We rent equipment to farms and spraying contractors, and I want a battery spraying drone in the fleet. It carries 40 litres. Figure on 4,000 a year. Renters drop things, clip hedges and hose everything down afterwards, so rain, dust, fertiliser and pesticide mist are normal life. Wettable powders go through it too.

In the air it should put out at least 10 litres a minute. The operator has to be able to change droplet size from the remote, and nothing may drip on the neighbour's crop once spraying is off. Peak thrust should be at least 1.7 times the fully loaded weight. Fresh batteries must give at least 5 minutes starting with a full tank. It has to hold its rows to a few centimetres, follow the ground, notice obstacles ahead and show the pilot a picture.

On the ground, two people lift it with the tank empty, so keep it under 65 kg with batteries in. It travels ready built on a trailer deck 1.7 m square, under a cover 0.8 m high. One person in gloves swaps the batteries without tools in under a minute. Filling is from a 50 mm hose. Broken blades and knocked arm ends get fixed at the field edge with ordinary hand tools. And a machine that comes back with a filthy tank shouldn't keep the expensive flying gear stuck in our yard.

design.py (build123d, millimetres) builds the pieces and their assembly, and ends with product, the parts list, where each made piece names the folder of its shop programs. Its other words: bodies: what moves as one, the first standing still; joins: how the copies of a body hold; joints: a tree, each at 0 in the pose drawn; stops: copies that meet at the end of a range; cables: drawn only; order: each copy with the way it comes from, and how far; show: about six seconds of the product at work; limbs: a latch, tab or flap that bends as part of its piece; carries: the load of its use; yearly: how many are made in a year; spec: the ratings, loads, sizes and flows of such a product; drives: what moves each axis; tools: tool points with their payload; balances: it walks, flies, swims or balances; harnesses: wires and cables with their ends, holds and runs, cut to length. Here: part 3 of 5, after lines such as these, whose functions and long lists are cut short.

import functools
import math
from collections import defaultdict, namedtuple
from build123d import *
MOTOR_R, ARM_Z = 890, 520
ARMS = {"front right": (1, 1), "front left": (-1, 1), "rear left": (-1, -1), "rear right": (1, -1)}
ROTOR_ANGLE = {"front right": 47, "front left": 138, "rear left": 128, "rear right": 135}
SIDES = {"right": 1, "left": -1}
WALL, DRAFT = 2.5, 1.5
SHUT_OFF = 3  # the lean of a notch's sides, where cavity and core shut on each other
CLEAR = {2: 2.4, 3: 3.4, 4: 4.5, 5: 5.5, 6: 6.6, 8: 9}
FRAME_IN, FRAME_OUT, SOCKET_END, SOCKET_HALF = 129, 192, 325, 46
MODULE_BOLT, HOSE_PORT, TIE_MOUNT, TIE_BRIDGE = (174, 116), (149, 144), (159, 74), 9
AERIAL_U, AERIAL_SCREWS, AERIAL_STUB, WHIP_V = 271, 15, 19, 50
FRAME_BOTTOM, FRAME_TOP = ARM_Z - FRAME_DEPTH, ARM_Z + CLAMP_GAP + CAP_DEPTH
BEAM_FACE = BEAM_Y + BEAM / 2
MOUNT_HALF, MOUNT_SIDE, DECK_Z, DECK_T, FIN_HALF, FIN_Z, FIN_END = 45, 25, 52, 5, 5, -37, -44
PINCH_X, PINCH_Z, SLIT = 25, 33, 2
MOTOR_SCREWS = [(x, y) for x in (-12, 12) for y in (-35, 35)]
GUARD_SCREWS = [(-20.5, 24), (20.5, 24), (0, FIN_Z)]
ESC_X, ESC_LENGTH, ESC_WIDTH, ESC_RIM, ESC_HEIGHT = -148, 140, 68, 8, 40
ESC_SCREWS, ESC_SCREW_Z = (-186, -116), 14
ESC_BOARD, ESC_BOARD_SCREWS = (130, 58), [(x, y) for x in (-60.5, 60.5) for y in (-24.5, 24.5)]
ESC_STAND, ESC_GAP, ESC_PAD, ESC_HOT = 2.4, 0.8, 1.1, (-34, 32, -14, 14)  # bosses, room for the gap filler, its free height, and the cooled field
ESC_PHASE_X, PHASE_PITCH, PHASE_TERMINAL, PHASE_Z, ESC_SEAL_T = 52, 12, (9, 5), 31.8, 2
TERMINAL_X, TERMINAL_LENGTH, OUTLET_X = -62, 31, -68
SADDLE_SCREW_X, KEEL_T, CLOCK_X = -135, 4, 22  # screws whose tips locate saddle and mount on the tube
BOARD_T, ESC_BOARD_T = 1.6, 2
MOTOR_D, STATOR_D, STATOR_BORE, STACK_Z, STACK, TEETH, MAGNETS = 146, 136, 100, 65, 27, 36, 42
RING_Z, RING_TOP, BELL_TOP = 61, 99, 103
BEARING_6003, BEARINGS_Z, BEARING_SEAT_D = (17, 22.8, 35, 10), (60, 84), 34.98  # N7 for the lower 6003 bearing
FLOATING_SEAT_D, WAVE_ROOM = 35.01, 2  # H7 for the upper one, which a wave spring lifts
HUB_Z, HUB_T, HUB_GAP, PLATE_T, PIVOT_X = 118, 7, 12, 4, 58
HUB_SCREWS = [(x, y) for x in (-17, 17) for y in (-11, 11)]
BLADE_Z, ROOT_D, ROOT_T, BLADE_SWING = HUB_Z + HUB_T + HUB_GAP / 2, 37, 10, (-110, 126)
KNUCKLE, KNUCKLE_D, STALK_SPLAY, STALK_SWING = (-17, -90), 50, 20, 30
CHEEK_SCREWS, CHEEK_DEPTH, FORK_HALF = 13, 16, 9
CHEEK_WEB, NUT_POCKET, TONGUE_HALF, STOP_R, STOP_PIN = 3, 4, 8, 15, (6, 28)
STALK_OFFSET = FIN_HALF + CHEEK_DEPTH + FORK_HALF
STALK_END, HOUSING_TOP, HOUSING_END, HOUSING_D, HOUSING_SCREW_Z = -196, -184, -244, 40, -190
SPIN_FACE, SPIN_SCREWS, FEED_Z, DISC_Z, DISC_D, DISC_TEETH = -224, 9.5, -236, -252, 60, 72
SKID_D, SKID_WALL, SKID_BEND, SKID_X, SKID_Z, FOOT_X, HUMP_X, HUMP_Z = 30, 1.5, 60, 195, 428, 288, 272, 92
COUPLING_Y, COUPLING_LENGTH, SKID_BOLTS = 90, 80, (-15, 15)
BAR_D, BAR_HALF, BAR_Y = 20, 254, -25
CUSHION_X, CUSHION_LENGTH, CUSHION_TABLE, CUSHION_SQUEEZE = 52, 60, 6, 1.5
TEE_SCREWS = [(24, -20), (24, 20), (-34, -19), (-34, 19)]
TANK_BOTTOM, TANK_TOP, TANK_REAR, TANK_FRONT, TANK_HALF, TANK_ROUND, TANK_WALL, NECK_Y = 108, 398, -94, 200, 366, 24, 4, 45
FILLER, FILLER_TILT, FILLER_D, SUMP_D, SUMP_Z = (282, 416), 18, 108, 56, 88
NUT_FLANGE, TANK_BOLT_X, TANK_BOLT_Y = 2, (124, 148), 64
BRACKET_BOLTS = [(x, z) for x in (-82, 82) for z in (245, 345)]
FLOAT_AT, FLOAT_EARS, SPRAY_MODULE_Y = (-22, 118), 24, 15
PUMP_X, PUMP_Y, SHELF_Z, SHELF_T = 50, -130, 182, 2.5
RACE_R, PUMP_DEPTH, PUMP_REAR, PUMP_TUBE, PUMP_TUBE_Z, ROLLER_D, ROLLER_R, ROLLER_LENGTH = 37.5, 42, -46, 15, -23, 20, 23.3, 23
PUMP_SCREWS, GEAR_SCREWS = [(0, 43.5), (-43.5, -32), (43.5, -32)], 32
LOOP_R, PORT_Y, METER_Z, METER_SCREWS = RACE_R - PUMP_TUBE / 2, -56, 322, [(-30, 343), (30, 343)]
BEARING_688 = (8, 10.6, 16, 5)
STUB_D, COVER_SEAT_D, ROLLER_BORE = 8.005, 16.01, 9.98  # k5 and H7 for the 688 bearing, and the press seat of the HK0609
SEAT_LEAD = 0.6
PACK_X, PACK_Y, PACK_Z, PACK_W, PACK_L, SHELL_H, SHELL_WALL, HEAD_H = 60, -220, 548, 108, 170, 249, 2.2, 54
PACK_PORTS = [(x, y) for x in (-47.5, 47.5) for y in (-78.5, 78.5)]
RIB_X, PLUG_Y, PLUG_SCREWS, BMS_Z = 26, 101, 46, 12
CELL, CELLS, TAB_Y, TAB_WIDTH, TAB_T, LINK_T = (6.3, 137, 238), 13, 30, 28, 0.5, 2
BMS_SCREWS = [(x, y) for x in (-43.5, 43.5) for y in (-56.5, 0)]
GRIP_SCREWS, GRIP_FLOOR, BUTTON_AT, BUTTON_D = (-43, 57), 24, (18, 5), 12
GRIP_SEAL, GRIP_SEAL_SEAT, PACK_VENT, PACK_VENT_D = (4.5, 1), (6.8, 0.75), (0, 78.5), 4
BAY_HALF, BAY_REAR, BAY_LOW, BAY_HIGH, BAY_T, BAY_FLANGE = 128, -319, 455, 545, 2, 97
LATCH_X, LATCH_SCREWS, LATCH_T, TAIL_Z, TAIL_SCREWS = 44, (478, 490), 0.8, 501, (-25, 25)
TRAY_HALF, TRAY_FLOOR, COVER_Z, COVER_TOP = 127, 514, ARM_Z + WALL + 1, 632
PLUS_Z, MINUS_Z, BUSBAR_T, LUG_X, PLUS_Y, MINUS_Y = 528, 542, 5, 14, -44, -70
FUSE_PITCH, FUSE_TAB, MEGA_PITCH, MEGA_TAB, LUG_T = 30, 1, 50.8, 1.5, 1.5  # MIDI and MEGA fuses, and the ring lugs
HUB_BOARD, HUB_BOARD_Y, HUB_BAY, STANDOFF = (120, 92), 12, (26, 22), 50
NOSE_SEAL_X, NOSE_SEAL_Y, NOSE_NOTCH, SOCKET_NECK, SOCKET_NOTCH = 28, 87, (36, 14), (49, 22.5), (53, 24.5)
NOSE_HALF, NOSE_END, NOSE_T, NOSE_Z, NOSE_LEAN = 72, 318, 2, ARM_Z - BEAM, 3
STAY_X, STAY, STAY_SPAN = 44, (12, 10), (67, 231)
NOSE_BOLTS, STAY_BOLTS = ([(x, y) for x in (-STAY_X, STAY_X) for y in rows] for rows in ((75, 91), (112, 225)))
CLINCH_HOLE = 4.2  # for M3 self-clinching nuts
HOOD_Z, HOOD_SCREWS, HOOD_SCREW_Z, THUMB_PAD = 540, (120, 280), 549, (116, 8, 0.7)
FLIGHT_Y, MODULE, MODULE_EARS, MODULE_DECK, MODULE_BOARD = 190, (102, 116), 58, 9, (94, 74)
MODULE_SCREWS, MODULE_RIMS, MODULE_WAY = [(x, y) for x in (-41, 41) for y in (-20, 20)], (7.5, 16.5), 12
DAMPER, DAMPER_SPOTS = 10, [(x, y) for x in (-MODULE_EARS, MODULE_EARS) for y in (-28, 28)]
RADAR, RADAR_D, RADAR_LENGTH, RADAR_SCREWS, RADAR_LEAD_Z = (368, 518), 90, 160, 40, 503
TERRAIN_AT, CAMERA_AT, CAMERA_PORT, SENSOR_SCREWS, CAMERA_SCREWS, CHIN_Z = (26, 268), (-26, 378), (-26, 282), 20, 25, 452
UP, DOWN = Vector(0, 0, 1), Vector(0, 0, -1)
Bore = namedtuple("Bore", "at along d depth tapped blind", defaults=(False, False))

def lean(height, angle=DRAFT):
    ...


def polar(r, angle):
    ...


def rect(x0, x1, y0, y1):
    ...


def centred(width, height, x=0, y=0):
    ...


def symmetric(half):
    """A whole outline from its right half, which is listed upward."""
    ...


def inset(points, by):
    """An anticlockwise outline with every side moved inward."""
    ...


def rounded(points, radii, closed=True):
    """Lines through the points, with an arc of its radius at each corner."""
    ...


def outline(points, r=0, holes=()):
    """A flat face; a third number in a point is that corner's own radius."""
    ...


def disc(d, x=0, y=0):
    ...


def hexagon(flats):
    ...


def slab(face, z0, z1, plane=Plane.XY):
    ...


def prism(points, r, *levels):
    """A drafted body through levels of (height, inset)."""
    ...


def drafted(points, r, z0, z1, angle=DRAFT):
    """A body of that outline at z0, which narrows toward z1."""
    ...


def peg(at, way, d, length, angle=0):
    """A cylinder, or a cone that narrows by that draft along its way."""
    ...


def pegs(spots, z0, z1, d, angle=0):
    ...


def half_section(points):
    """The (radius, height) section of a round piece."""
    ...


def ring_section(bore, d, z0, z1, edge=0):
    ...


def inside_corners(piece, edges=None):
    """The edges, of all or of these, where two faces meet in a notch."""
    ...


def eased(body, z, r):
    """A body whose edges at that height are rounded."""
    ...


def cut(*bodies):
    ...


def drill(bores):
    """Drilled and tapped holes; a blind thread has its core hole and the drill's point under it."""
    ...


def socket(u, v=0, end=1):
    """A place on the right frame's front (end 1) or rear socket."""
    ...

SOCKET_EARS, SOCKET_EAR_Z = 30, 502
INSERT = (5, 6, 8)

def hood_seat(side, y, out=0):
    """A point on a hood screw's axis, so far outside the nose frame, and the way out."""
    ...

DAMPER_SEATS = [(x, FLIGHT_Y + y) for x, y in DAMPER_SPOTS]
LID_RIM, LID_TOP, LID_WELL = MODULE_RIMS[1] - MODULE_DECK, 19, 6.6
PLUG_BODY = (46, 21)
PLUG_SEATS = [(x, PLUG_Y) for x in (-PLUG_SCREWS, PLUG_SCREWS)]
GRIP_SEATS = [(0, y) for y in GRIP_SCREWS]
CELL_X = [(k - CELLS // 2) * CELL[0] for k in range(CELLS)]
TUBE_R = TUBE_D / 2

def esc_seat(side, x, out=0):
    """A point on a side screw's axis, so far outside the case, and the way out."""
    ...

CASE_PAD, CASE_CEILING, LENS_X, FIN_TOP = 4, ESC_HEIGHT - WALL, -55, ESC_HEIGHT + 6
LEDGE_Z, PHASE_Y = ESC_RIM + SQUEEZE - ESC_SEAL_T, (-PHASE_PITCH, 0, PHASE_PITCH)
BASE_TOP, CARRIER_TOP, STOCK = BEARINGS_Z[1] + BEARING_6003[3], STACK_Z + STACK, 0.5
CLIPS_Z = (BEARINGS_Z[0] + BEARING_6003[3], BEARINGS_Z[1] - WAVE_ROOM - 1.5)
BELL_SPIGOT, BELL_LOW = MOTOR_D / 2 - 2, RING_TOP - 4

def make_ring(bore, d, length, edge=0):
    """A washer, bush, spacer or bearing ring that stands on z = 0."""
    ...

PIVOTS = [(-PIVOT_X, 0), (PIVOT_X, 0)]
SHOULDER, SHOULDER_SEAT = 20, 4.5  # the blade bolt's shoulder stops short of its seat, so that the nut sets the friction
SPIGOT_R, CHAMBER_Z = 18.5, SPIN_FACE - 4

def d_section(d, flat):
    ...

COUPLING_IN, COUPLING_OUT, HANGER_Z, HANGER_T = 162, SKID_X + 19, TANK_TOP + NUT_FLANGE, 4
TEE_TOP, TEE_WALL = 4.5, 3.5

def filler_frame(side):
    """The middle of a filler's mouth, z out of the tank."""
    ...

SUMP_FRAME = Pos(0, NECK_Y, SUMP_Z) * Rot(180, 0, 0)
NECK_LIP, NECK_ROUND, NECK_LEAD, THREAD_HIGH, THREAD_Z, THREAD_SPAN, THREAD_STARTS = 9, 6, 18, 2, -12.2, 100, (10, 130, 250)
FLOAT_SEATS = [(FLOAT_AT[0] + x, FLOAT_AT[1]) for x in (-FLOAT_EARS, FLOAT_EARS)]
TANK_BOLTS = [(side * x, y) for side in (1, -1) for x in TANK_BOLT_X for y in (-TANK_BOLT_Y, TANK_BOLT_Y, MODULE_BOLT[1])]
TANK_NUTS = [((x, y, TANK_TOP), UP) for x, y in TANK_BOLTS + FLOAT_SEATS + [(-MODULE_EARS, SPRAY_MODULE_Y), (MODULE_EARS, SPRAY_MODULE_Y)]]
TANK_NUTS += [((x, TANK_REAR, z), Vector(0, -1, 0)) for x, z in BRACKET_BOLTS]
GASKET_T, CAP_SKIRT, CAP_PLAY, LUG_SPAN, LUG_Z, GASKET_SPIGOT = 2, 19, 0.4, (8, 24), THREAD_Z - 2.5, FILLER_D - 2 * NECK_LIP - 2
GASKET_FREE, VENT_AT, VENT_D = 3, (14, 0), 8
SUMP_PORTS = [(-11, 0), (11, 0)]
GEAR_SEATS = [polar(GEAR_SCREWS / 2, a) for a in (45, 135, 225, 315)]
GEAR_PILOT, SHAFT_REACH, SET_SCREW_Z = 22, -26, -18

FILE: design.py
def pump_plan(grow=0, corner=4.2):
    r = RACE_R + grow
    return outline(symmetric([(r, PUMP_REAR + 3 - grow, corner), (r, r, r)]))


def pump_slots():
    """Seats for the tube's connectors and a way for the set screw's key, open toward the cover."""
    slot = lambda x, z, r: Pos(x, 0) * outline(symmetric([(r + 0.1 + lean(PUMP_DEPTH + 1 + z, SHUT_OFF), -PUMP_DEPTH - 1), (r + 0.1 - lean(r, SHUT_OFF), z + r, r)]))
    return [slab(slot(*s), -PUMP_REAR - 3.4, -PUMP_REAR + 3, Plane.XZ) for s in ((-LOOP_R, PUMP_TUBE_Z, 7), (LOOP_R, PUMP_TUBE_Z, 7), (0, SET_SCREW_Z, 3))]


def pump_body(wall=0):
    return Solid.extrude_taper(Pos(0, 0, -PUMP_DEPTH) * pump_plan(3.2 - wall, 0 if wall else 4.2), UP * (PUMP_DEPTH - wall), 0.6)


def make_pump_housing():
    with BuildPart() as housing:
        add([pump_body(), *pegs(PUMP_SCREWS, -PUMP_DEPTH, 12 - PUMP_DEPTH, 8, 1)])
        cut(eased(pump_body(3), -3, 1.5))
        fillet(inside_corners(housing).filter_by(lambda edge: edge.center().Y < PUMP_REAR + 5), 1)
        cut(*pump_slots(), *pegs(GEAR_SEATS, 1, -4, 4.3), *pegs([(0, 0)], 1, -4, GEAR_PILOT + 0.2), *pegs(PUMP_SCREWS, -PUMP_DEPTH, 13 - PUMP_DEPTH, 2.6, -0.5))
    return housing.part


def make_pump_cover(stock=0):
    """z = 0 on the housing's rim. Two tongues hold the connectors in their slots. Inside"""
    tongue = PUMP_DEPTH + PUMP_TUBE_Z - 7
    with BuildPart() as cover:
        extrude(pump_plan(3.2), amount=3, dir=DOWN)
        add(pegs(PUMP_SCREWS, 0, -3, 9) + pegs([(0, 0)], -1, -8, 21, 2))
        add([drafted(centred(13.6, 2.6, x, PUMP_REAR + 1.4), 0, 0, tongue, 1) for x in (-LOOP_R, LOOP_R)])
        cut(*pegs([(0, 0)], 0, stock - BEARING_688[3], COVER_SEAT_D - 2 * stock), *pegs([(0, 0)], 0, -6, 13), *pegs(PUMP_SCREWS, 1, -4, 3.8))
        if not stock:
            cut(*pegs([(0, 0)], 0, -2 * SEAT_LEAD, COVER_SEAT_D + 2 * SEAT_LEAD, 45))
    return cover.part


ROLLER_SPOTS = [polar(ROLLER_R, a) for a in (60, 180, 300)]
ROTOR_D, ROTOR_HUB_D, ROTOR_TOP, ROTOR_LOW, ROTOR_FLANGE = 58, 22, -7, -39, 4
ROTOR_STUB = [(3.6, -PUMP_DEPTH - 5), (STUB_D / 2, -PUMP_DEPTH - 4.6), (STUB_D / 2, -PUMP_DEPTH), (5.2, -PUMP_DEPTH), (5.2, ROTOR_LOW), (ROTOR_D / 2, ROTOR_LOW)]
ROTOR_BORES = [Bore((*p, ROTOR_TOP), DOWN, 5.97, ROTOR_TOP - ROTOR_LOW) for p in ROLLER_SPOTS] + [Bore((ROTOR_HUB_D / 2, 0, SET_SCREW_Z), (-1, 0, 0), 4, 8, True)]


def make_pump_rotor():
    r, hub = ROTOR_D / 2, ROTOR_HUB_D / 2
    spool = [(r, ROTOR_LOW + ROTOR_FLANGE), (hub, ROTOR_LOW + ROTOR_FLANGE), (hub, ROTOR_TOP - ROTOR_FLANGE), (r, ROTOR_TOP - ROTOR_FLANGE), (r, ROTOR_TOP)]
    with BuildPart() as rotor:
        revolve(half_section([(0, ROTOR_STUB[0][1]), *ROTOR_STUB, *spool, (4.01, ROTOR_TOP), (4.01, SHAFT_REACH - 2), (0, SHAFT_REACH - 4.3)]), Axis.Z)
        drill(ROTOR_BORES)
    return rotor.part


def make_pump_roller():
    return make_ring(ROLLER_BORE, ROLLER_D, ROLLER_LENGTH)


# ---------------------------------------------------------------- bought parts

# Head diameter, head height and key, by standard and thread
HEADS = {"ISO4762": {4: (7, 4, 3), 5: (8.5, 5, 4), 6: (10, 6, 5), 8: (13, 8, 6)},
         "ISO7380": {3: (5.7, 1.65, 2), 4: (7.6, 2.2, 2.5), 5: (9.5, 2.75, 3), 6: (10.5, 3.3, 4), 8: (14, 4.4, 5)},
         "ISO7045": {2: (4, 1.6, 0)}, "TAPPING": {2.2: (4.2, 1.8, 0), 2.9: (5.5, 2.4, 0), 3.5: (6.6, 2.9, 0), 4.2: (8, 3.5, 0)}}
NUTS = {4: (7, 3.2, 5), 5: (8, 4.7, 6.2), 6: (10, 5.2, 7), 8: (13, 6.8, 9.2)}  # ISO 10511


def make_screw(size):
    standard, thread = size.split()
    d, length = map(float, thread.lstrip("M").split("x"))
    head, high, key = HEADS[standard][d]
    tip = [(0.1 * d, -length), (d / 2, 0.8 * d - length)] if standard == "TAPPING" else [(0.4 * d, -length), (d / 2, 0.1 * d - length)]
    crown = [(head / 2, 0.9 * high), (0.45 * head, high)] if standard == "ISO4762" else [(head / 2, 0.2 * high), (0.38 * head, 0.7 * high), (0.24 * head, high)]
    with BuildPart() as screw:
        revolve(half_section([(0, -length), *tip, (d / 2, 0), (head / 2, 0), *crown, (0, high)]), Axis.Z)
        recess = [hexagon(key)] if key else [outline(centred(0.45 * head, 0.6)), outline(centred(0.6, 0.45 * head))]
        cut(*(slab(face, 0.4 * high, high) for face in recess))
    return screw.part


def make_lock_nut(d):
    flats, high, overall = NUTS[d]
    with BuildPart() as nut:
        extrude(hexagon(flats), amount=high)
        add(pegs([(0, 0)], high, overall, 0.94 * flats, 20))
        cut(*pegs([(0, 0)], 0, overall, d))
    return nut.part


def make_blade_bolt():
    with BuildPart() as bolt:
        revolve(half_section([(0, -13), (4, -13), (4, -2.8), (3.1, -2.8), (3.1, 0), (4.99, 0), (4.99, SHOULDER), (8, SHOULDER), (8, 27, 1), (0, 27)]), Axis.Z)
        cut(slab(hexagon(5), 22.8, 27))
    return bolt.part


def make_set_screw():
    with BuildPart() as screw:
        revolve(half_section([(0, -8), (1.5, -8), (2, -7.5), (2, 0), (0, 0)]), Axis.Z)
        cut(slab(hexagon(2), -2.3, 0))
    return screw.part


def make_stalk_knob():
    with BuildPart() as knob:
        revolve(half_section([(0, -40), (3.3, -40), (4, -39.3), (4, 0), (7, 0), (7, 13), (20, 13), (20, 21, 2), (10, 26, 20), (0, 26)]), Axis.Z)
        cut(*pegs([polar(22.4, k * 360 / 7) for k in range(7)], 12, 27, 12))
    return knob.part


def make_clinch_nut():
    with BuildPart() as nut:
        revolve(half_section([(1.5, -0.9), (CLINCH_HOLE / 2, -0.9), (CLINCH_HOLE / 2, 0), (3.15, 0), (3.15, 1.5), (1.5, 1.5)]), Axis.Z)
    return nut.part


def make_pack_fuse():
    with BuildPart() as fuse:
        add([slab(outline(centred(67.6, 16, MEGA_PITCH / 2), 2), 0, MEGA_TAB), slab(outline(centred(29, 19, MEGA_PITCH / 2), 1), -4.6, 6.1)])
        cut(*pegs([(0, 0), (MEGA_PITCH, 0)], 0, MEGA_TAB, 6.4))
    return fuse.part


def make_midi_fuse():
    with BuildPart() as fuse:
        add([slab(outline(centred(41, 12, FUSE_PITCH / 2), 2), 0, FUSE_TAB), slab(outline(centred(12, 12, FUSE_PITCH / 2), 1), 0, 5)])
        cut(*pegs([(0, 0), (FUSE_PITCH, 0)], 0, FUSE_TAB, 5.3))
    return fuse.part


def make_phase_terminal():
    wide, high = PHASE_TERMINAL
    with BuildPart() as terminal:
        extrude(outline(centred(wide, wide), 0.5) - disc(5), amount=high)
    return terminal.part


def make_stud_insert():
    with BuildPart() as insert:
        revolve(ring_section(*INSERT[:2], -INSERT[2], 0), Axis.Z)
    return insert.part


def make_damper():
    with BuildPart() as damper:
        revolve(half_section([(1.5, 0), (5, 0), (5, 1), (3.5, DAMPER / 2), (5, DAMPER - 1), (5, DAMPER), (1.5, DAMPER), (1.5, DAMPER - 3.8), (0, DAMPER - 3.8), (0, 3.8), (1.5, 3.8)]), Axis.Z)
    return damper.part


def make_vent_valve():
    """A duckbill that lets air into the tank and no liquid out."""
    r = VENT_D / 2
    with BuildPart() as valve:
        revolve(half_section([(0, -10), (r + 0.8, -0.6), (r + 0.8, 0), (r + 0.2, 0), (r + 0.2, 3), (6, 3), (6, 4), (2.8, 4), (2.8, -1), (0, -8)]), Axis.Z)
    return valve.part


def make_o_ring(bore, cord):
    with BuildPart() as ring:
        Torus((bore + cord) / 2, cord / 2)
    return ring.part


def make_circlip():
    with BuildPart() as clip:
        extrude((disc(37) - disc(30.2) - outline(rect(-3.4, 3.4, -20, 0))).face(), amount=1.5)
    return clip.part


def make_standoff():
    with BuildPart() as standoff:
        extrude(hexagon(5.5), amount=STANDOFF)
        cut(*pegs([(0, 0)], 0, 8, 3), *pegs([(0, 0)], STANDOFF - 8, STANDOFF, 3))
    return standoff.part

def make_grommet(hole, bore, panel):
    r, lip, inner = hole / 2, hole / 2 + 2.5, bore / 2
    with BuildPart() as grommet:
        revolve(half_section([(inner, -panel - 2, 0.4), (lip, -panel - 2, 0.8), (lip, -panel, 0.8), (r, -panel), (r, 0), (lip, 0, 0.8), (lip, 2, 0.8), (inner, 2, 0.4)]), Axis.Z)
    return grommet.part


def make_tie_mount():
    with BuildPart() as mount:
        add([slab(outline(rect(-4.5, 4.5, -4.5, TIE_BRIDGE), 2), 0, 2), slab(outline(centred(9, 9, 0, TIE_BRIDGE)), 0, 4.5)])
        cut(*pegs([(0, 0)], 0, 2, CLEAR[3]), slab(outline(centred(10, 5.4, 0, TIE_BRIDGE)), 0, 2.6))
    return mount.part


COIL_Z = STACK_Z - 4.5


def make_stator():
    tooth = [(54, -2.2), (66.5, -2.2), (66.5, -4.8), (STATOR_D / 2 - 0.2, -4.8), (STATOR_D / 2 - 0.2, 4.8), (66.5, 4.8), (66.5, 2.2), (54, 2.2)]
    turns = [k * 360 / TEETH for k in range(TEETH)]
    coil = slab(outline(rect(-4.5, 4.5, COIL_Z, CARRIER_TOP + 4.5), 3.5), 55, 66, Plane.YZ)
    with BuildPart() as stator:
        extrude((outline([tuple(Vector(*p).rotate(Axis.Z, a))[:2] for a in turns for p in tooth]) - disc(STATOR_BORE + 0.05)).face().translate(UP * STACK_Z), amount=STACK)
        add([coil.rotate(Axis.Z, a) for a in turns])
    return stator.part


def make_magnet_ring():
    magnet = slab(outline(rect(STATOR_D / 2 + 0.5, BELL_SPIGOT + 0.5, -4.2, 4.2)), STACK_Z, CARRIER_TOP)
    with BuildPart() as ring:
        revolve(ring_section(2 * BELL_SPIGOT + 0.05, MOTOR_D, RING_Z, RING_TOP), Axis.Z)
        add([magnet.rotate(Axis.Z, k * 360 / MAGNETS) for k in range(MAGNETS)])
    return ring.part


def make_thermal_pad():
    with BuildPart() as pad:
        extrude(outline(rect(*ESC_HOT), 2), amount=ESC_PAD)
    return pad.part


def make_cell():
    """Its tabs stand through the board's slots."""
    with BuildPart() as cell:
        add(slab(outline(centred(*CELL[:2]), 1.5), -SHELL_H, CELL[2] - SHELL_H))
        add([slab(outline(centred(TAB_T, TAB_WIDTH, 0, y)), CELL[2] - SHELL_H, BMS_Z + BOARD_T + LINK_T + 1) for y in (-TAB_Y, TAB_Y)])
    return cell.part


def blades(y, z0, z1, play=0):
    """Two power blades and two data pins."""
    return [slab(outline(centred(w + play, h + play, x, y)), z0, z1) for x, w, h in ((-LUG_X, 3, 14), (LUG_X, 3, 14), (-3, 1.5, 1.5), (3, 1.5, 1.5))]


def shrouds(y, z0, z1, play=0):
    """A sleeve round each power blade, higher than it, against fingers and tools."""
    walls = [centred(11.4, 18, x, y) for x in (-LUG_X, LUG_X)]
    return [slab(outline(inset(wall, -play), 0, [inset(wall, 1.2 + play)]), z0, z1) for wall in walls]


PLUG_LOW = -WALL - 4


def make_battery_plug():  # the contacts are sprung inside their slots, and the screws go into brass inserts
    with BuildPart() as plug:
        add([slab(outline(centred(PACK_W - 2, 25, 0, PLUG_Y), 4), PLUG_LOW, -WALL), slab(outline(centred(*PLUG_BODY, 0, PLUG_Y), 2), -WALL, BMS_Z)])
        cut(*blades(PLUG_Y, PLUG_LOW, 7, 0.05), *shrouds(PLUG_Y, PLUG_LOW, 10, 0.3), *pegs(PLUG_SEATS, PLUG_LOW, 0, 4))
    return plug.part


def socket_lugs():
    """Where the fuse and the minus busbar bolt on: x, y and the lug's top."""
    return [(LUG_X, PLUS_Y, PLUS_Z + BUSBAR_T), (-LUG_X, MINUS_Y, MINUS_Z)]


def make_battery_socket():
    top = PACK_Z + PLUG_LOW - 0.5
    with BuildPart() as body:
        add(slab(outline(rect(-24, 24, -130, -BEAM_FACE), 2), 490, top))
        add(slab(outline(centred(2 * SOCKET_EARS + 10, 16, 0, SOCKET_EAR_Z), 3), BEAM_FACE, BEAM_FACE + 4, Plane.XZ))
        add(slab(outline(rect(-SOCKET_NECK[0] / 2, SOCKET_NECK[0] / 2, -BEAM_FACE - 2, -83)), COVER_Z, COVER_Z + SOCKET_NECK[1]))
        add(blades(PACK_Y + PLUG_Y, top, PACK_Z + 6) + shrouds(PACK_Y + PLUG_Y, top, PACK_Z + 9))
        cut(*(slab(outline(centred(4, 4, side * (LUG_X + 5), PACK_Y + PLUG_Y)), top, top + 2) for side in (1, -1)))  # drains
        for x, y, z in socket_lugs():
            add(slab(outline(rect(x - 8, x + 8, -85, y + 8)), z - BUSBAR_T, z))
            cut(*pegs([(x, y)], z - BUSBAR_T, z, 6))
        cut(*(peg((x, -BEAM_FACE, SOCKET_EAR_Z), (0, -1, 0), CLEAR[4], 4) for x in (-SOCKET_EARS, SOCKET_EARS)))
    return body.part


FEEDER_Z, AERIAL_FOOT = -13, 3


def aerial_foot(plan):
    extrude(plan, amount=AERIAL_FOOT)
    add(pegs([(0, AERIAL_STUB)], 0, FEEDER_Z - 3, 8))
    cut(*pegs([(-AERIAL_SCREWS, 0), (AERIAL_SCREWS, 0)], 0, AERIAL_FOOT, CLEAR[3]))


def make_rtk_aerial():
    with BuildPart() as aerial:
        aerial_foot(outline(rect(-20, 20, -20, 26), 19))
        revolve(half_section([(0, 2), (19, 2), (18, 10), (10, 22), (10, 66, 2), (0, 66)]), Axis.Z)
        cut(*pegs([(-AERIAL_SCREWS, 0), (AERIAL_SCREWS, 0)], AERIAL_FOOT, 30, 9), *pegs([(-AERIAL_SCREWS, 0), (AERIAL_SCREWS, 0)], 0, 4, CLEAR[3]))
    return aerial.part


def make_radio_aerial():
    with BuildPart() as aerial:
        aerial_foot(outline(symmetric([(21, -8), (21, 12), (12, WHIP_V + 12)]), 7))
        add(pegs([(0, WHIP_V)], 2, 24, 22, 5) + pegs([(0, WHIP_V)], 2, 90, 17, 0.6))
    return aerial.part


CAMERA_SEATS = [(CAMERA_AT[0] + x, CAMERA_AT[1]) for x in (-CAMERA_SCREWS, CAMERA_SCREWS)]


def make_nose_radar():
    with BuildPart() as radar:
        add(peg((-RADAR_LENGTH / 2, *RADAR), (1, 0, 0), RADAR_D, RADAR_LENGTH))
        fillet(radar.edges().filter_by(GeomType.CIRCLE), 5)
        add(slab(outline(rect(-52, 52, 493, 530), 5), -NOSE_END, -RADAR[0], Plane.XZ))
        add(prism(rect(-62, 62, 336, 398), 8, (RADAR[1] - 20, 0), (CHIN_Z + 2, 0), (CHIN_Z, 2)))
        # The seams of its end caps
        cut(*(slab((disc(RADAR_D + 2, *RADAR) - disc(RADAR_D - 2, *RADAR)).face(), side * (RADAR_LENGTH / 2 - 17), side * (RADAR_LENGTH / 2 - 16), Plane.YZ) for side in (1, -1)))
        cut(*pegs(CAMERA_SEATS, CHIN_Z, CHIN_Z + 8, 3))
        add(peg((0, NOSE_END, RADAR_LEAD_Z), (0, -1, 0), 11, 8))
        cut(*(peg((x, NOSE_END, RADAR[1]), (0, 1, 0), 4, 10) for x in (-RADAR_SCREWS, RADAR_SCREWS)))
    return radar.part


LEAD_Z, CAMERA = 13, (40, 34, 28)
FLIGHT_Z = NOSE_Z + DAMPER


def make_terrain_radar():
    with BuildPart() as radar:
        add(prism(centred(58, 70), 5, (0, 0), (-15, 0.5), (-18, 3)))
        add(pegs([(0, 0)], 0, NOSE_T + DAMPER + MODULE_WAY + 4, 11))
        cut(*pegs([(-SENSOR_SCREWS, 0), (SENSOR_SCREWS, 0)], 0, -8, 3))
    return radar.part


def make_camera():
    """It hangs under the radar's chin, its lens between two lamps."""
    wide, long, high = CAMERA
    with BuildPart() as camera:
        add([prism(centred(wide, long), 4, (0, 0), (2 - high, 0), (-high, 2)), slab(outline(centred(2 * CAMERA_SCREWS + 10, 20), 4), -3, 0)])
        add([peg((x, long / 2 - 2, -high / 2), (0, 1, 0), d, out) for x, d, out in ((0, 16, 9), (-13, 7, 3.5), (13, 7, 3.5))])
        cut(*pegs([(-CAMERA_SCREWS, 0), (CAMERA_SCREWS, 0)], -3, 0, CLEAR[3]))
    return camera.part


def make_tank_nut():  # without the bulge that setting raises under the wall
    with BuildPart() as nut:
        revolve(half_section([(0, -14), (4, -14), (4, 0), (9, 0), (9, NUT_FLANGE), (2.5, NUT_FLANGE), (2.5, -12), (0, -12)]), Axis.Z)
    return nut.part


def make_level_sensor():
    with BuildPart() as sensor:
        revolve(half_section([(0, -262), (6, -262), (6, -258), (4, -258), (4, -240), (11, -240, 3), (11, -212, 3), (4, -212), (4, -10), (11.8, -10), (11.8, 0),
                              (12.2, 0), (12.2, 4), (8, 4), (8, LEAD_Z + 4), (0, LEAD_Z + 4)]), Axis.Z)
        add(slab(outline(centred(2 * FLOAT_EARS + 16, 30), 12), NUT_FLANGE, NUT_FLANGE + WALL))
        cut(*pegs([(-FLOAT_EARS, 0), (FLOAT_EARS, 0)], 0, 6, CLEAR[5]))
    return sensor.part


def make_strainer():
    seat = SUMP_D / 2 - NECK_LIP + 0.3
    with BuildPart() as strainer:
        revolve(half_section([(0, -52), (18.5, -52), (18.5, -5), (seat, -4), (seat, -0.5), (SUMP_D / 2 - 0.5, -0.5), (SUMP_D / 2 - 0.5, GASKET_T), (17.5, GASKET_T), (17.5, -51), (0, -51)]), Axis.Z)
        cut(*(slab(outline(centred(44, 1.5)), -48, -6).rotate(Axis.Z, a) for a in range(0, 180, 20)))
    return strainer.part


ELBOW_Z, BARB = 9, 24


def make_hose_elbow(bonnet=()):
    with BuildPart() as elbow:
        add([slab(hexagon(13), 0, 15), peg((0, 0, 0), DOWN, 10, 6), peg((0, 0, ELBOW_Z), (1, 0, 0), 8.5, BARB), *bonnet])
        cut(peg((0, 0, -6), UP, 7, 19), peg((0, 0, ELBOW_Z), (1, 0, 0), 6.5, BARB))
    return elbow.part


def make_drip_valve():
    """An elbow with a bonnet for spring and diaphragm, which are left out: it is drawn open."""
    return make_hose_elbow(pegs([(0, 0)], 14, 17, 12) + pegs([(0, 0)], 16, 25, 20))


UNION_Z, UNION_THREAD, TAIL_SPAN, UNION_SKEW = 37.5, 22, (-11, -46), 20


def make_hose_union():
    """A bulkhead elbow; z = 0 on the side frame's floor."""
    with BuildPart() as union:
        add([slab(hexagon(20), 0, 4), peg((0, 0, 0), UP, 13, UNION_Z + 6), peg((0, 0, 0), DOWN, 16, UNION_THREAD), peg((0, 0, UNION_Z), (1, 0, 0), 8.5, BARB)])
        cut(*pegs([(0, 0)], -UNION_THREAD, UNION_Z + 4, 8), peg((0, 0, UNION_Z), (1, 0, 0), 6.5, BARB))
    return union.part


def make_union_nut():
    with BuildPart() as nut:
        extrude(hexagon(21) - disc(16), amount=5)
    return nut.part


def make_union_tail():
    top, end = TAIL_SPAN
    with BuildPart() as tail:
        revolve(half_section([(3.25, end), (4.25, end), (4.25, -UNION_THREAD - 4), (11, -UNION_THREAD - 4, 2), (11, top), (8, top), (8, -UNION_THREAD), (3.25, -UNION_THREAD)]), Axis.Z)
        cut(*pegs([polar(11.8, a) for a in range(15, 360, 30)], end, top, 3))
    return tail.part


def make_tube_connector():
    corner = PORT_Y - PUMP_REAR
    with BuildPart() as connector:
        add([peg((0, y, 0), (0, 1, 0), d, length) for y, d, length in ((-18, 18, 17.7), (-1, 14, 5), (3.2, 14.6, 1.8), (4, 11, 16))])
        add(peg((0, corner, 0), UP, 8.5, BARB))
        cut(peg((0, corner - 4, 0), (0, 1, 0), 8, 40), peg((0, corner, 0), UP, 6.5, BARB))
    return connector.part


def make_pump_tube():
    end = PUMP_REAR + 5
    with BuildPart() as tube:
        with BuildSketch(Plane((LOOP_R, end, 0), z_dir=(0, 1, 0))):
            Circle(PUMP_TUBE / 2)
            Circle(5, mode=Mode.SUBTRACT)
        sweep(path=rounded([(LOOP_R, end), (LOOP_R, LOOP_R), (-LOOP_R, LOOP_R), (-LOOP_R, end)], [0, LOOP_R, LOOP_R, 0], closed=False))
    return tube.part


GEAR_D, GEAR_LENGTH = 42, 92


def make_pump_motor():
    with BuildPart() as motor:
        revolve(half_section([(4.05, -4), (GEAR_PILOT / 2, -4), (GEAR_PILOT / 2, 0), (GEAR_D / 2, 0), (GEAR_D / 2, 36), (GEAR_D / 2 - 1, 37), (GEAR_D / 2, 38),
                              (GEAR_D / 2, GEAR_LENGTH, 3), (0, GEAR_LENGTH), (0, 10), (4.05, 10)]), Axis.Z)
        cut(*pegs(GEAR_SEATS, 0, 8, 4))
    return motor.part


def make_pump_shaft():
    with BuildPart() as shaft:
        add([peg((0, 0, -8), UP, 8, 18 + SHELF_T), slab(d_section(8, 7), SHAFT_REACH, -8)])
    return shaft.part


BRACKET_FACE = TANK_REAR - NUT_FLANGE - SHELF_T
METER_PORT, METER_HALF, METER_Y, METER_PLATE = PUMP_X + LOOP_R, 90, BRACKET_FACE - 18, 2
METER_INLET_Z, METER_OUTLET_X, METER_TIE = METER_Z - 26, METER_HALF + 12, (6, METER_Z + 22)


def make_flow_meter():
    with BuildPart() as meter:
        add([slab(outline(rect(METER_Y - 10, BRACKET_FACE, METER_Z - 14, METER_Z + 14), 4), side * 14, side * METER_HALF, Plane.YZ) for side in (1, -1)])
        add(slab(outline(rect(-38, 38, METER_Z, METER_Z + 28), 4), -BRACKET_FACE, METER_PLATE - BRACKET_FACE, Plane.XZ))
        cut(*(peg((x, BRACKET_FACE, z), (0, -1, 0), CLEAR[3], METER_PLATE) for x, z in METER_SCREWS))
        for side in (1, -1):
            bridge = Plane((side * METER_TIE[0], BRACKET_FACE - METER_PLATE, METER_TIE[1]), (1, 0, 0), (0, -1, 0))
            add(slab(outline(centred(4, 10)), 0, 4, bridge) - slab(outline(centred(6, 6)), 0, 2.5, bridge))
            inlet, outlet = (side * METER_PORT, METER_Y, METER_INLET_Z), (side * METER_OUTLET_X, METER_Y, METER_Z)
            add([peg(inlet, UP, 8.5, 15), peg(outlet, (-side, 0, 0), 8.5, 15)])
            cut(peg(inlet, UP, 7, 30), peg(outlet, (-side, 0, 0), 6.5, METER_OUTLET_X - METER_PORT))
    return meter.part


SPIN_LENGTH = 60


def make_atomiser_motor():
    with BuildPart() as motor:
        revolve(half_section([(2.55, 0), (14.5, 0), (14.5, SPIN_LENGTH, 2), (0, SPIN_LENGTH), (0, 20), (2.55, 20)]), Axis.Z)
        cut(*pegs([(-SPIN_SCREWS, 0), (SPIN_SCREWS, 0)], 0, 6, 3))
    return motor.part


def make_atomiser_shaft():
    with BuildPart() as shaft:
        add([slab(d_section(5, 4.5), 2, 11), peg((0, 0, 11), UP, 5, SPIN_FACE - DISC_Z + 9)])
        cut(*pegs([(0, 0)], 2, 8, 2))
    return shaft.part


# ---------------------------------------------------------------- where every copy sits, and the order of assembly

SCREW_KINDS = {"Cap screw": "ISO4762", "Button screw": "ISO7380", "Pan screw": "ISO7045", "Tapping screw": "TAPPING"}
PLACES, BODIES = defaultdict(list), defaultdict(list, frame=[])
JOINS, JOINTS, STOPS, DRIVES, LIMBS, TETHERS = [], [], [], [], [], []
HERE, RIGHT, LEFT, AHEAD, ASTERN = Location(), Vector(1, 0, 0), Vector(-1, 0, 0), Vector(0, 1, 0), Vector(0, -1, 0)


def seat(at, way=UP):
    return Plane(origin=at, z_dir=way).location


def level(spots, z):
    return [(*p, z) for p in spots]


class Stage:
    """A sub-assembly: its frame, the body that it belongs to, and its steps."""

    def __init__(self, name, frame=HERE, body="frame"):
        self.name, self.frame, self.body, self.steps = name, frame, body, []

    def point(self, *at):
        return list((self.frame * Pos(*at)).position)

    def way(self, way):
        return list((self.frame * Pos(Vector(way))).position - self.frame.position)

    def copy(self, piece, place=HERE, body=None):
        PLACES[piece].append(self.frame * place)
        BODIES[body or self.body].append(name := f"{piece}-{len(PLACES[piece])}")
        return name

    def put(self, names, way=UP, travel=100, **how):
        self.steps.append({"put": names, **(how or ({"from": self.way(way), "travel": travel} if self.steps else {}))})
        return names

    def fit(self, piece, *places, way=UP, travel=100, body=None, **how):
        names = self.put([self.copy(piece, place, body) for place in places or [HERE]], way, travel, **how)
        return names if len(names) > 1 else names[0]

    def fasten(self, piece, spots, way=UP, body=None):
        """Screws, nuts or washers that bear at these spots and come from that way."""
        length = float(piece.rpartition("x")[2]) if "screw" in piece else 12
        return self.put([self.copy(piece, seat(at, way), body) for at in spots], way, length + 2)

    def take(self, stage, way=UP, travel=100, **how):
        self.steps.append({"group": stage.name, "steps": stage.steps})
        self.put(["@" + stage.name], way, travel, **how)

    def joint(self, name, at, axis=UP, kind="hinge", on=None, **more):
        JOINTS.append({"name": name, "type": kind, "on": on or self.body, "moves": name, "at": self.point(*at), "axis": self.way(axis), **more})


LOCKED = "glue"  # thread locker; every screw in a metal thread has it, and only those that spin are listed


def join(how, first, *others):
    JOINS.extend([first, other, how] for other in others)


def arm_angle(arm):
    return math.degrees(math.atan2(*ARMS[arm][::-1]))


def arm_frame(arm):
    return Rot(0, 0, arm_angle(arm)) * Pos(MOTOR_R, 0, ARM_Z)


def rotor_frame(arm):
    return arm_frame(arm) * Rot(0, 0, ROTOR_ANGLE[arm] - arm_angle(arm))


def aerial_frame(arm):
    """On a socket's top, y toward the aircraft's side."""
    sx, sy = ARMS[arm]
    x, y = socket(AERIAL_U, 0, sy)
    return Plane((sx * x, y, FRAME_TOP), Vector(sx, -sy, 0).cross(UP), UP).location


def motor_stage(arm):
    rotor = f"rotor {arm}"
    motor, top = Stage(f"motor {arm}", arm_frame(arm)), Stage(f"bell {arm}", rotor_frame(arm), rotor)
    base = motor.fit("Motor base")
    for z, way in zip(CLIPS_Z, (DOWN, UP)):
        motor.fit("Circlip", Pos(0, 0, z), way=way, travel=30)
    inner_rings = []
    for z, way in zip(BEARINGS_Z, (DOWN, UP)):
        outer, inner = motor.put([motor.copy("Motor bearing outer", Pos(0, 0, z)), motor.copy("Motor bearing inner", Pos(0, 0, z), rotor)], way, 30)
        inner_rings.append(inner)
        if way == DOWN:
            join("press", base, outer)
            motor.fit("Bearing spacer", Pos(0, 0, CLIPS_Z[0]), body=rotor)
            motor.fit("Wave spring", Pos(0, 0, BEARINGS_Z[1] - WAVE_ROOM))
    stator = motor.fit("Stator")
    bell, ring, shaft = top.fit("Motor bell"), top.fit("Magnet ring", way=DOWN), top.fit("Motor shaft")
    motor.take(top)
    motor.fasten("Thrust washer", [(0, 0, BEARINGS_Z[0])], DOWN, rotor)
    join(LOCKED, shaft, *motor.fasten("Button screw M6x12", [(0, 0, BEARINGS_Z[0] - 3)], DOWN, rotor))
    join("glue", base, stator), join("glue", bell, ring), join("press", shaft, bell, *inner_rings)
    motor.joint(rotor, (0, 0, STACK_Z), DOWN * math.prod(ARMS[arm]))
    DRIVES.append({"joint": rotor, "by": [stator, ring], "rated": 17, "peak": 28, "speed": 2750 * 6})
    return motor


def fit_propeller(craft, arm):
    rotor = f"rotor {arm}"
    prop = Stage(f"propeller {arm}", rotor_frame(arm) * Pos(0, 0, HUB_Z), rotor)
    hub = prop.fit("Propeller hub")
    washers = prop.fasten("Blade washer", level(PIVOTS, HUB_T))
    for (x, y), turn, letter, washer in zip(PIVOTS, (180, 0), "ab", washers):
        name = f"blade {arm} {letter}"
        root = Stage(name, prop.frame * Pos(x, y, BLADE_Z - HUB_Z) * Rot(0, 0, turn), name)
        hand = "cw" if math.prod(ARMS[arm]) > 0 else "ccw"
        core, blade = root.fit(f"Blade core {hand}"), root.fit(f"Blade {hand}")
        join("overmould", blade, core), join("press", core, root.fit("Blade bush", Pos(0, 0, -ROOT_T / 2)))
        prop.take(root)
        prop.joint(name, (x, y, BLADE_Z - HUB_Z), DOWN * math.prod(ARMS[arm]), range=BLADE_SWING, holds_by=[washer, blade])
    prop.fasten("Blade washer", level(PIVOTS, HUB_T + HUB_GAP - 1))
    prop.fit("Hub plate", Pos(0, 0, HUB_T + HUB_GAP))
    join(LOCKED, hub, *prop.fasten("Button screw M6x16", [(0, 0, HUB_T + HUB_GAP + PLATE_T)]))
    prop.fit("Blade bolt", *(Pos(*p, HUB_T + HUB_GAP + PLATE_T - SHOULDER) for p in PIVOTS))
    prop.fasten("Lock nut M8", level(PIVOTS, 0), DOWN)
    craft.take(prop)
    prop.steps = craft.steps
    join(LOCKED, f"Motor bell-{list(ARMS).index(arm) + 1}", *prop.fasten("Cap screw M6x20", level(HUB_SCREWS, HUB_T)))


def stalk_frame(arm):
    return arm_frame(arm) * Pos(KNUCKLE[0], ARMS[arm][0] * STALK_OFFSET, KNUCKLE[1]) * Rot(0, -STALK_SPLAY, 0)


def fit_stalk(limb, arm):
    swing, spin = f"stalk {arm}", f"disc {arm}"
    leg = Stage(swing, stalk_frame(arm), swing)
    head = Stage(f"atomiser {arm}", leg.frame * Rot(0, 0, 90 - 90 * ARMS[arm][0]), swing)
    head.fit("Atomiser housing")
    motor = head.put([head.copy("Atomiser motor", Pos(0, 0, SPIN_FACE)), head.copy("Atomiser shaft", Pos(0, 0, DISC_Z), spin)])
    head.fasten("Button screw M3x8", [(x, 0, CHAMBER_Z) for x in (-SPIN_SCREWS, SPIN_SCREWS)], DOWN)
    head.fit("Drip valve", Plane((0, HOUSING_D / 2, FEED_Z), UP, AHEAD).location, way=AHEAD)
    head.fit("Atomiser disc", Pos(0, 0, DISC_Z), way=DOWN, body=spin)
    join(LOCKED, motor[1], *head.fasten("Pan screw M2x6", [(0, 0, DISC_Z)], DOWN, spin))
    stalk = leg.fit("Stalk")
    leg.take(head, DOWN)
    for way in (AHEAD, ASTERN):
        leg.fasten("Button screw M3x6", [way * 21.15 + UP * HOUSING_SCREW_Z], way)
    washers = [leg.fasten("Friction washer", [way * (TONGUE_HALF - 0.1)], way)[0] for way in (AHEAD, ASTERN)]
    fork, out = Stage(swing, limb.frame), AHEAD * ARMS[arm][0]
    fork.steps, pivot = leg.steps, Vector(KNUCKLE[0], 0, KNUCKLE[1]) + out * STALK_OFFSET
    faces = [Plane(pivot + way * FORK_HALF, UP.cross(way), way) for way in (AHEAD, ASTERN)]
    cheek = fork.fit("Stalk cheek", faces[0].location, way=AHEAD)
    stop = fork.fit("Stop pin", faces[0].location * Pos(0, STOP_R, -FORK_HALF - STOP_PIN[1] / 2), way=ASTERN)
    fork.fit("Stalk cheek", faces[1].location, way=ASTERN)
    fork.fit("Lock nut M8", Plane(pivot + out * (FORK_HALF + CHEEK_WEB), RIGHT, out).location, way=out)
    for piece, lift in (("Knob washer", 0), ("Stalk knob", 2)):
        fork.fit(piece, seat(pivot - out * (FORK_HALF + CHEEK_WEB + NUT_POCKET + lift), -out), way=-out)
    limb.take(fork, DOWN)
    for piece, way, reach in (("Cap screw M5x70", out, 2 * STALK_OFFSET - FIN_HALF), ("Lock nut M5", -out, FIN_HALF)):
        limb.fasten(piece, [(KNUCKLE[0] + x, way.Y * reach, FIN_Z) for x in (-CHEEK_SCREWS, CHEEK_SCREWS)], way)
    limb.joint(swing, pivot, AHEAD, range=[0, STALK_SWING], holds_by=[washers[0], cheek])
    STOPS.extend({"joint": swing, "at": at, "between": [stalk, stop]} for at in (0, STALK_SWING))
    head.joint(spin, (0, 0, SPIN_FACE))
    DRIVES.append({"joint": spin, "by": motor, "rated": 0.16, "peak": 0.25, "speed": 16000 * 6})


ESC_BOARD_PLACE = Pos(ESC_X, 0, ESC_RIM + CASE_CEILING - ESC_STAND) * Rot(180, 0, 0)
PHASE_LUG_Z = ESC_BOARD_PLACE.position.Z - ESC_BOARD_T - PHASE_TERMINAL[1]


def power_stage(arm):
    """Motor and controller lie upside down on the bench while the phase leads are screwed on, and go on the arm together."""
    power, esc = Stage(f"power unit {arm}", arm_frame(arm)), Stage(f"controller {arm}", arm_frame(arm))
    card = Stage(f"controller board {arm}", arm_frame(arm) * ESC_BOARD_PLACE)
    join("solder", card.fit("Controller board"), *card.fit("Phase terminal", *(Pos(ESC_PHASE_X, -y, ESC_BOARD_T) for y in PHASE_Y)))
    case = esc.fit("Controller case", Pos(ESC_X, 0, ESC_RIM))
    join("glue", case, esc.fit("Arm lens", Pos(ESC_X + LENS_X, 0, ESC_RIM + ESC_HEIGHT)), esc.fit("Thermal pad", Pos(ESC_BOARD_PLACE.position), way=DOWN))
    esc.take(card, DOWN)
    esc.fasten("Button screw M3x6", [(ESC_BOARD_PLACE * Pos(*p, ESC_BOARD_T)).position for p in ESC_BOARD_SCREWS], DOWN)
    power.take(esc)
    power.take(motor_stage(arm))
    power.fasten("Button screw M5x6", [(ESC_X + ESC_PHASE_X, y, PHASE_LUG_Z - LUG_T) for y in PHASE_Y], DOWN)
    power.fit("Controller seal", Pos(ESC_X, 0, 0), way=DOWN)
    return power


def arm_stage(arm):
    limb = Stage(f"arm {arm}", arm_frame(arm))
    tube, sleeve = limb.fit("Arm tube"), limb.fit("Arm sleeve", way=LEFT, travel=130)
    join("glue", tube, sleeve)
    join("clamp", limb.fit("Motor mount", way=RIGHT), tube)
    limb.fasten("Button screw M4x25", [(CLOCK_X, 0, FIN_END)], DOWN)
    for piece, way in (("Button screw M6x65", AHEAD), ("Lock nut M6", ASTERN)):
        limb.fasten("Large washer", [(x, way.Y * MOUNT_SIDE, PINCH_Z) for x in (-PINCH_X, PINCH_X)], way)
        limb.fasten(piece, [(x, way.Y * (MOUNT_SIDE + 1.6), PINCH_Z) for x in (-PINCH_X, PINCH_X)], way)
    limb.fit("Terminal cover", Pos(TERMINAL_X, 0, ESC_RIM))
    limb.take(power_stage(arm))
    limb.fasten("Cap screw M6x16", level(MOTOR_SCREWS, DECK_Z - DECK_T), DOWN)
    limb.fit("Controller saddle", path=[limb.way(LEFT * 180), limb.way(DOWN * 60)])
    limb.fasten("Button screw M4x6", [(SADDLE_SCREW_X, 0, -TUBE_R - KEEL_T)], DOWN)
    for side in (1, -1):
        for piece, places in (("Button screw M3x6", ESC_SCREWS), ("Tapping screw 2.2x9.5", [TERMINAL_X])):
            limb.fasten(piece, [esc_seat(side, x, 2)[0] for x in places], esc_seat(side, 0)[1])
    limb.fit("Guard", Plane.YZ.offset(MOUNT_HALF).location, way=RIGHT)
    limb.fasten("Cap screw M4x12", [(MOUNT_HALF + WALL, *p) for p in GUARD_SCREWS], RIGHT)
    join("press", sleeve, limb.fit("Arm boot", Plane.YZ.offset(SOCKET_END - MOTOR_R).location, way=LEFT, travel=130))
    if "rear" in arm:
        outlet = Rot(135 * ARMS[arm][0], 0, 0)
        join("press", tube, limb.fit("Outlet grommet", Pos(OUTLET_X, 0, 0) * outlet, way=Plane(outlet).z_dir, travel=30))
        fit_stalk(limb, arm)
    return limb


def pack_stage(name, side):
    body = f"battery {name}"
    pack = Stage(body, Pos(side * PACK_X, PACK_Y, PACK_Z), body)
    stack, lid = Stage(f"cells {name}", pack.frame, body), Stage(f"battery head {name}", pack.frame, body)
    cells = [stack.fit("Cell", Pos(x, 0, 0) * Rot(0, 0, 180 * k), way=RIGHT) for k, x in enumerate(CELL_X)]
    for first, second in zip(cells, cells[1:]):
        join("glue", first, second)
    for piece, reach, ways in (("Cell pad", CELLS * CELL[0] / 2, (LEFT, RIGHT)), ("End pad", CELL[1] / 2, (AHEAD, ASTERN))):
        for cell, way in zip((cells[0], cells[-1]), ways):
            join("glue", cell, stack.fit(piece, Plane(way * reach + UP * (CELL[2] / 2 - SHELL_H), UP.cross(way), way).location, way=way))
    join("glue", cells[0], stack.fit("Top pad", Pos(0, 0, CELL[2] - SHELL_H)))
    floor = stack.fit("Cell lid")
    join("glue", floor, stack.fit("Breather", Pos(*PACK_VENT)))
    plug = stack.fit("Battery plug", way=DOWN, travel=300)
    card = stack.fit("Battery board", Pos(0, 0, BMS_Z))
    stack.fasten("Tapping screw 2.9x9.5", level(BMS_SCREWS, BMS_Z + BOARD_T))
    links = stack.fit("Tab link", *(Pos((k - CELLS / 2) * CELL[0], TAB_Y * (-1) ** k, BMS_Z + BOARD_T) for k in range(CELLS + 1)))
    join("solder", card, plug, *links)
    for cell, *pair in zip(cells, links, links[1:]):
        join("solder", cell, *pair)
    pack.fit("Battery shell")
    foot = pack.fit("Battery foot", Pos(0, 0, -SHELL_H), way=DOWN)
    pack.fasten("Button screw M4x12", level(PACK_PORTS, -SHELL_H - 3), DOWN)
    sleeve = pack.fit("Cell sleeve", travel=270)
    pack.take(stack, travel=270)
    head = lid.fit("Battery head")
    join("snap", head, lid.fit("Battery button", Pos(*BUTTON_AT, GRIP_FLOOR), way=DOWN))
    bow = Stage(f"battery grip {name}", pack.frame * Pos(0, 0, GRIP_FLOOR), body)
    bow.fit("Battery grip")
    bow.fit("Grip seal", *(Pos(*p, GRIP_SEAL_SEAT[1] / 2) for p in GRIP_SEATS), way=DOWN)
    lid.take(bow)
    lid.fasten("Tapping screw 4.2x19", level(GRIP_SEATS, GRIP_FLOOR - WALL), DOWN)
    pack.take(lid)
    pack.fasten("Button screw M4x16", level(PACK_PORTS, 3))
    pack.fasten("Button screw M4x10", level(PLUG_SEATS, 3))
    join("glue", foot, sleeve), join("glue", floor, sleeve, plug, head)  # beads of sealant
    latch = f"Battery latch-{len(PLACES['Battery head'])}"
    LIMBS.append({"name": f"latch {name}", "of": latch, "box": [[-15, BAY_REAR - 12, LATCH_SCREWS[1] + 6], [15, BAY_REAR + 2, 575]],
                  "at": [0, BAY_REAR, LATCH_SCREWS[1] + 6], "axis": [1, 0, 0], "range": [0, 5]})
    pack.joint(body, (0, 0, 0), kind="slide", on="frame", range=[0, SHELL_H + 30], comes_out=True, holds_by="hand", after={f"latch {name}": 5})
    STOPS.append({"joint": body, "at": 0, "between": [head, f"Battery rail-{2 * len(PLACES['Battery head'])}"]})
    return pack


def fit_module(stage, name, y, z, screw, spots):
    """A board in its sealed case, whose ears lie on that level."""
    module = Stage(name.lower() + " module", Pos(0, y, z))
    module.steps = stage.steps
    module.fit("Module base", travel=130)
    module.fasten(screw, level(spots, WALL))
    module.fit(name + " seal", travel=130)
    module.fit(name + " board", Pos(0, 0, MODULE_DECK - BOARD_T), travel=130)
    join("glue", module.fit("Module lid", Pos(0, 0, MODULE_DECK), travel=130), module.fit("Breather", Pos(0, 0, MODULE_DECK + LID_TOP)))
    module.fit("Sealing washer", *(Pos(*p, MODULE_DECK + 2) for p in MODULE_SCREWS))
    module.fasten("Tapping screw 2.9x9.5", level(MODULE_SCREWS, MODULE_DECK + 2.5))


def pump_stage():
    shelf = Stage("pumps")
    join("press", shelf.fit("Pump bracket"), *shelf.fasten("Clinch nut", [(x, BRACKET_FACE + SHELF_T, z) for x, z in METER_SCREWS], AHEAD))
    for name, side in SIDES.items():
        turning = f"pump {name}"
        pump = Stage(turning, Pos(side * PUMP_X, PUMP_Y, SHELF_Z))
        pump.steps, clocked = shelf.steps, Rot(0, 0, -90)
        spool = Stage(f"pump rotor {name}", pump.frame * clocked, turning)
        motor = pump.put([pump.copy("Pump motor", Pos(0, 0, SHELF_T)), pump.copy("Pump shaft", clocked, turning)], travel=140)
        pump.fit("Pump housing", way=DOWN)
        pump.fasten("Button screw M4x12", level(GEAR_SEATS, -3), DOWN)
        pump.joint(turning, (0, 0, 0), UP * -side)
        DRIVES.append({"joint": turning, "by": motor, "rated": 1.5, "peak": 3, "speed": 480 * 6})
        rotor = spool.fit("Pump rotor")
        for number, spot in enumerate(ROLLER_SPOTS, 1):
            wheel = f"roller {name} {number}"
            roller = Stage(wheel, spool.frame * Pos(*spot, PUMP_TUBE_Z - ROLLER_LENGTH / 2), wheel)
            join("press", roller.fit("Pump roller"), roller.fit("Needle bearing", Pos(0, 0, 1), way=DOWN), roller.fit("Needle bearing", Pos(0, 0, ROLLER_LENGTH - 10)))
            spool.take(roller, Vector(*spot).normalized())
            join("press", rotor, spool.fit("Roller pin", Pos(*spot, ROTOR_LOW)))
            spool.joint(wheel, (*spot, PUMP_TUBE_Z))
        under = Pos(0, 0, -PUMP_DEPTH - BEARING_688[3])
        outer, inner = spool.put([spool.copy("Pump bearing outer", under, "frame"), spool.copy("Pump bearing inner", under)], DOWN, 30)
        join("press", rotor, inner)
        pump.take(spool, DOWN)
        join(LOCKED, rotor, pump.fit("Set screw", seat((0, -ROTOR_HUB_D / 2, SET_SCREW_Z), ASTERN), way=ASTERN, body=turning))
        hose = pump.fit("Pump tube", Pos(0, 0, PUMP_TUBE_Z), in_place="threaded")  # fed in by turning the rotor, and drawn round where the rollers flatten it
        ports = [Pos(leg * LOOP_R, PUMP_REAR, PUMP_TUBE_Z) * Rot(0, 180 * (leg != side), 0) for leg in (-side, side)]
        join("press", hose, *pump.fit("Tube connector", *ports, way=DOWN))  # stretched over barbs, which are drawn smooth
        pump.fit("Pump cover", Pos(0, 0, -PUMP_DEPTH), way=DOWN)
        pump.fasten("Tapping screw 3.5x13", level(PUMP_SCREWS, -PUMP_DEPTH - 3), DOWN)
    return shelf


def skid_stage(name, side):
    skid = Stage(f"skid {name}")
    skid.fit(f"{name.title()} skid")
    for end in (1, -1):
        skid.fit("Coupling", Pos(0, end * COUPLING_Y, 0) * Rot(0, 0, 90 - 90 * side), path=[[0, -end * COUPLING_Y, 0], [0, 0, 100]])
    for piece, x, way in (("Button screw M5x60", COUPLING_OUT, side), ("Lock nut M5", COUPLING_IN, -side)):
        skid.fasten(piece, [(side * x, end * COUPLING_Y + y, SKID_Z) for end in (1, -1) for y in SKID_BOLTS], RIGHT * way)
    return skid

# The cord that keeps a filler cap with its neck, as points and directions; its swivel and neck loop are left out
TETHER_WAY = [((26, -36, 5), (1, -1, 2)), ((44, -58, -14), (0, 0, -1)), ((22, -66, -36), (-1, 0, 0)), ((0, -FILLER_D / 2, -24), (0, 1, 1))]


def screwed_on(neck):
    return {"path": [list(Plane(neck).z_dir * lift) for lift in (NECK_LEAD / 3, 30)], "lead": NECK_LEAD, "at": list(neck.position)}


def fit_spray_module(craft):
    tank = craft.fit("Tank")
    for way in (UP, ASTERN):
        join("crimp", tank, *craft.fit("Tank nut", *(seat(*nut) for nut in TANK_NUTS if nut[1] == way), way=way))
    craft.fit("Sensor seal", Pos(*FLOAT_AT, TANK_TOP + NUT_FLANGE / 2))
    craft.fit("Level sensor", Pos(*FLOAT_AT, TANK_TOP), travel=330)
    craft.fasten("Button screw M5x12", level(FLOAT_SEATS, HANGER_Z + WALL))
    join("press", tank, craft.fit("Strainer", SUMP_FRAME, way=DOWN))
    craft.fit("Sump cap", SUMP_FRAME * Pos(0, 0, GASKET_T), **screwed_on(SUMP_FRAME))
    craft.fit("Hose elbow", *(SUMP_FRAME * Pos(*p, GASKET_T + 8) * Rot(0, 0, 90) for p in SUMP_PORTS), way=DOWN)
    craft.take(pump_stage(), ASTERN)
    craft.fasten("Button screw M5x12", [(x, TANK_REAR - NUT_FLANGE - SHELF_T, z) for x, z in BRACKET_BOLTS], ASTERN)
    craft.fit("Flow meter", way=ASTERN)
    craft.fasten("Button screw M3x6", [(x, BRACKET_FACE - METER_PLATE, z) for x, z in METER_SCREWS], ASTERN)
    fit_module(craft, "Spray", SPRAY_MODULE_Y, HANGER_Z, "Button screw M5x12", [(-MODULE_EARS, 0), (MODULE_EARS, 0)])
    for name, side in SIDES.items():
        craft.take(skid_stage(name, side), path=[[0, 0, 45], [side * 300, 0, 0]])
    craft.fasten("Button screw M5x12", level(TANK_BOLTS, HANGER_Z + HANGER_T))
    tees = [Pos(side * HUMP_X, BAR_Y, HUMP_Z) * Rot(0, 0, 90 - 90 * side) for side in SIDES.values()]
    for tee, side in zip(tees, SIDES.values()):
        craft.fit("Tee clamp", tee, path=[[0, 0, 25], [side * 200, 0, 0]])
    cradle = Stage("cradle", Pos(0, BAR_Y, HUMP_Z))
    join("press", cradle.fit("Cross bar"), *(cradle.fit("Tank cushion", Pos(way * CUSHION_X), way=way, travel=BAR_HALF) for way in (RIGHT, LEFT)))
    craft.take(cradle, DOWN, 120)
    craft.fit("Tee clamp", *(tee * Rot(180, 0, 0) for tee in tees), way=DOWN, travel=120)
    for piece, way in (("Button screw M4x16", DOWN), ("Lock nut M4", UP)):
        craft.fasten(piece, [(tee * Pos(*p, way.Z * TEE_TOP)).position for tee in tees for p in TEE_SCREWS], way)
    for name, side in SIDES.items():
        lid = Stage(f"filler cap {name}", filler_frame(side), f"filler cap {name}")
        cap = lid.fit("Filler cap", Pos(0, 0, GASKET_T))
        join("press", cap, lid.fit("Filler gasket", Pos(0, 0, GASKET_T - GASKET_FREE), way=DOWN))
        join("snap", cap, lid.fit("Vent valve", Pos(*VENT_AT, GASKET_T)))
        craft.take(lid, **screwed_on(lid.frame))
        lid.joint(lid.name, (0, 0, 0), kind="screw", on="frame", pitch=NECK_LEAD, range=[0, 120], comes_out=True)
        through = [[body, lid.point(side * x, y, z), lid.way((side * u, v, w))] for body, ((x, y, z), (u, v, w)) in zip([lid.name] + 3 * ["frame"], TETHER_WAY)]
        TETHERS.append({"d": 4, "finish": "white plastic", "through": through})


def nose_stage():
    nose = Stage("nose")
    channel = nose.fit("Nose frame")
    for side in SIDES.values():
        join("press", channel, *nose.fasten("Clinch nut", [hood_seat(side, y, -NOSE_T)[0] for y in HOOD_SCREWS], -hood_seat(side, 0)[1]))
    nose.fit("Nose stay", *(Pos(side * STAY_X, 0, NOSE_Z - NOSE_T) for side in SIDES.values()), way=DOWN)
    nose.fasten("Button screw M4x20", level(STAY_BOLTS, NOSE_Z))
    nose.fasten("Lock nut M4", level(STAY_BOLTS, NOSE_Z - NOSE_T - STAY[1]), DOWN)
    nose.fit("Terrain radar", Pos(*TERRAIN_AT, NOSE_Z - NOSE_T), way=DOWN)
    nose.fasten("Button screw M3x8", [(TERRAIN_AT[0] + x, TERRAIN_AT[1], NOSE_Z) for x in (-SENSOR_SCREWS, SENSOR_SCREWS)])
    nose.fit("Nose grommet", Pos(*CAMERA_PORT, NOSE_Z))
    nose.fit("Damper", *(Pos(*p, NOSE_Z) for p in DAMPER_SEATS), travel=130)
    nose.fasten("Button screw M3x5", level(DAMPER_SEATS, NOSE_Z - NOSE_T), DOWN)
    nose.fit("Nose radar", way=AHEAD)
    nose.fasten("Button screw M4x8", [(x, NOSE_END - NOSE_T, RADAR[1]) for x in (-RADAR_SCREWS, RADAR_SCREWS)], ASTERN)
    nose.fit("Camera", Pos(*CAMERA_AT, CHIN_Z), way=DOWN)
    nose.fasten("Button screw M3x8", level(CAMERA_SEATS, CHIN_Z - 3), DOWN)
    return nose
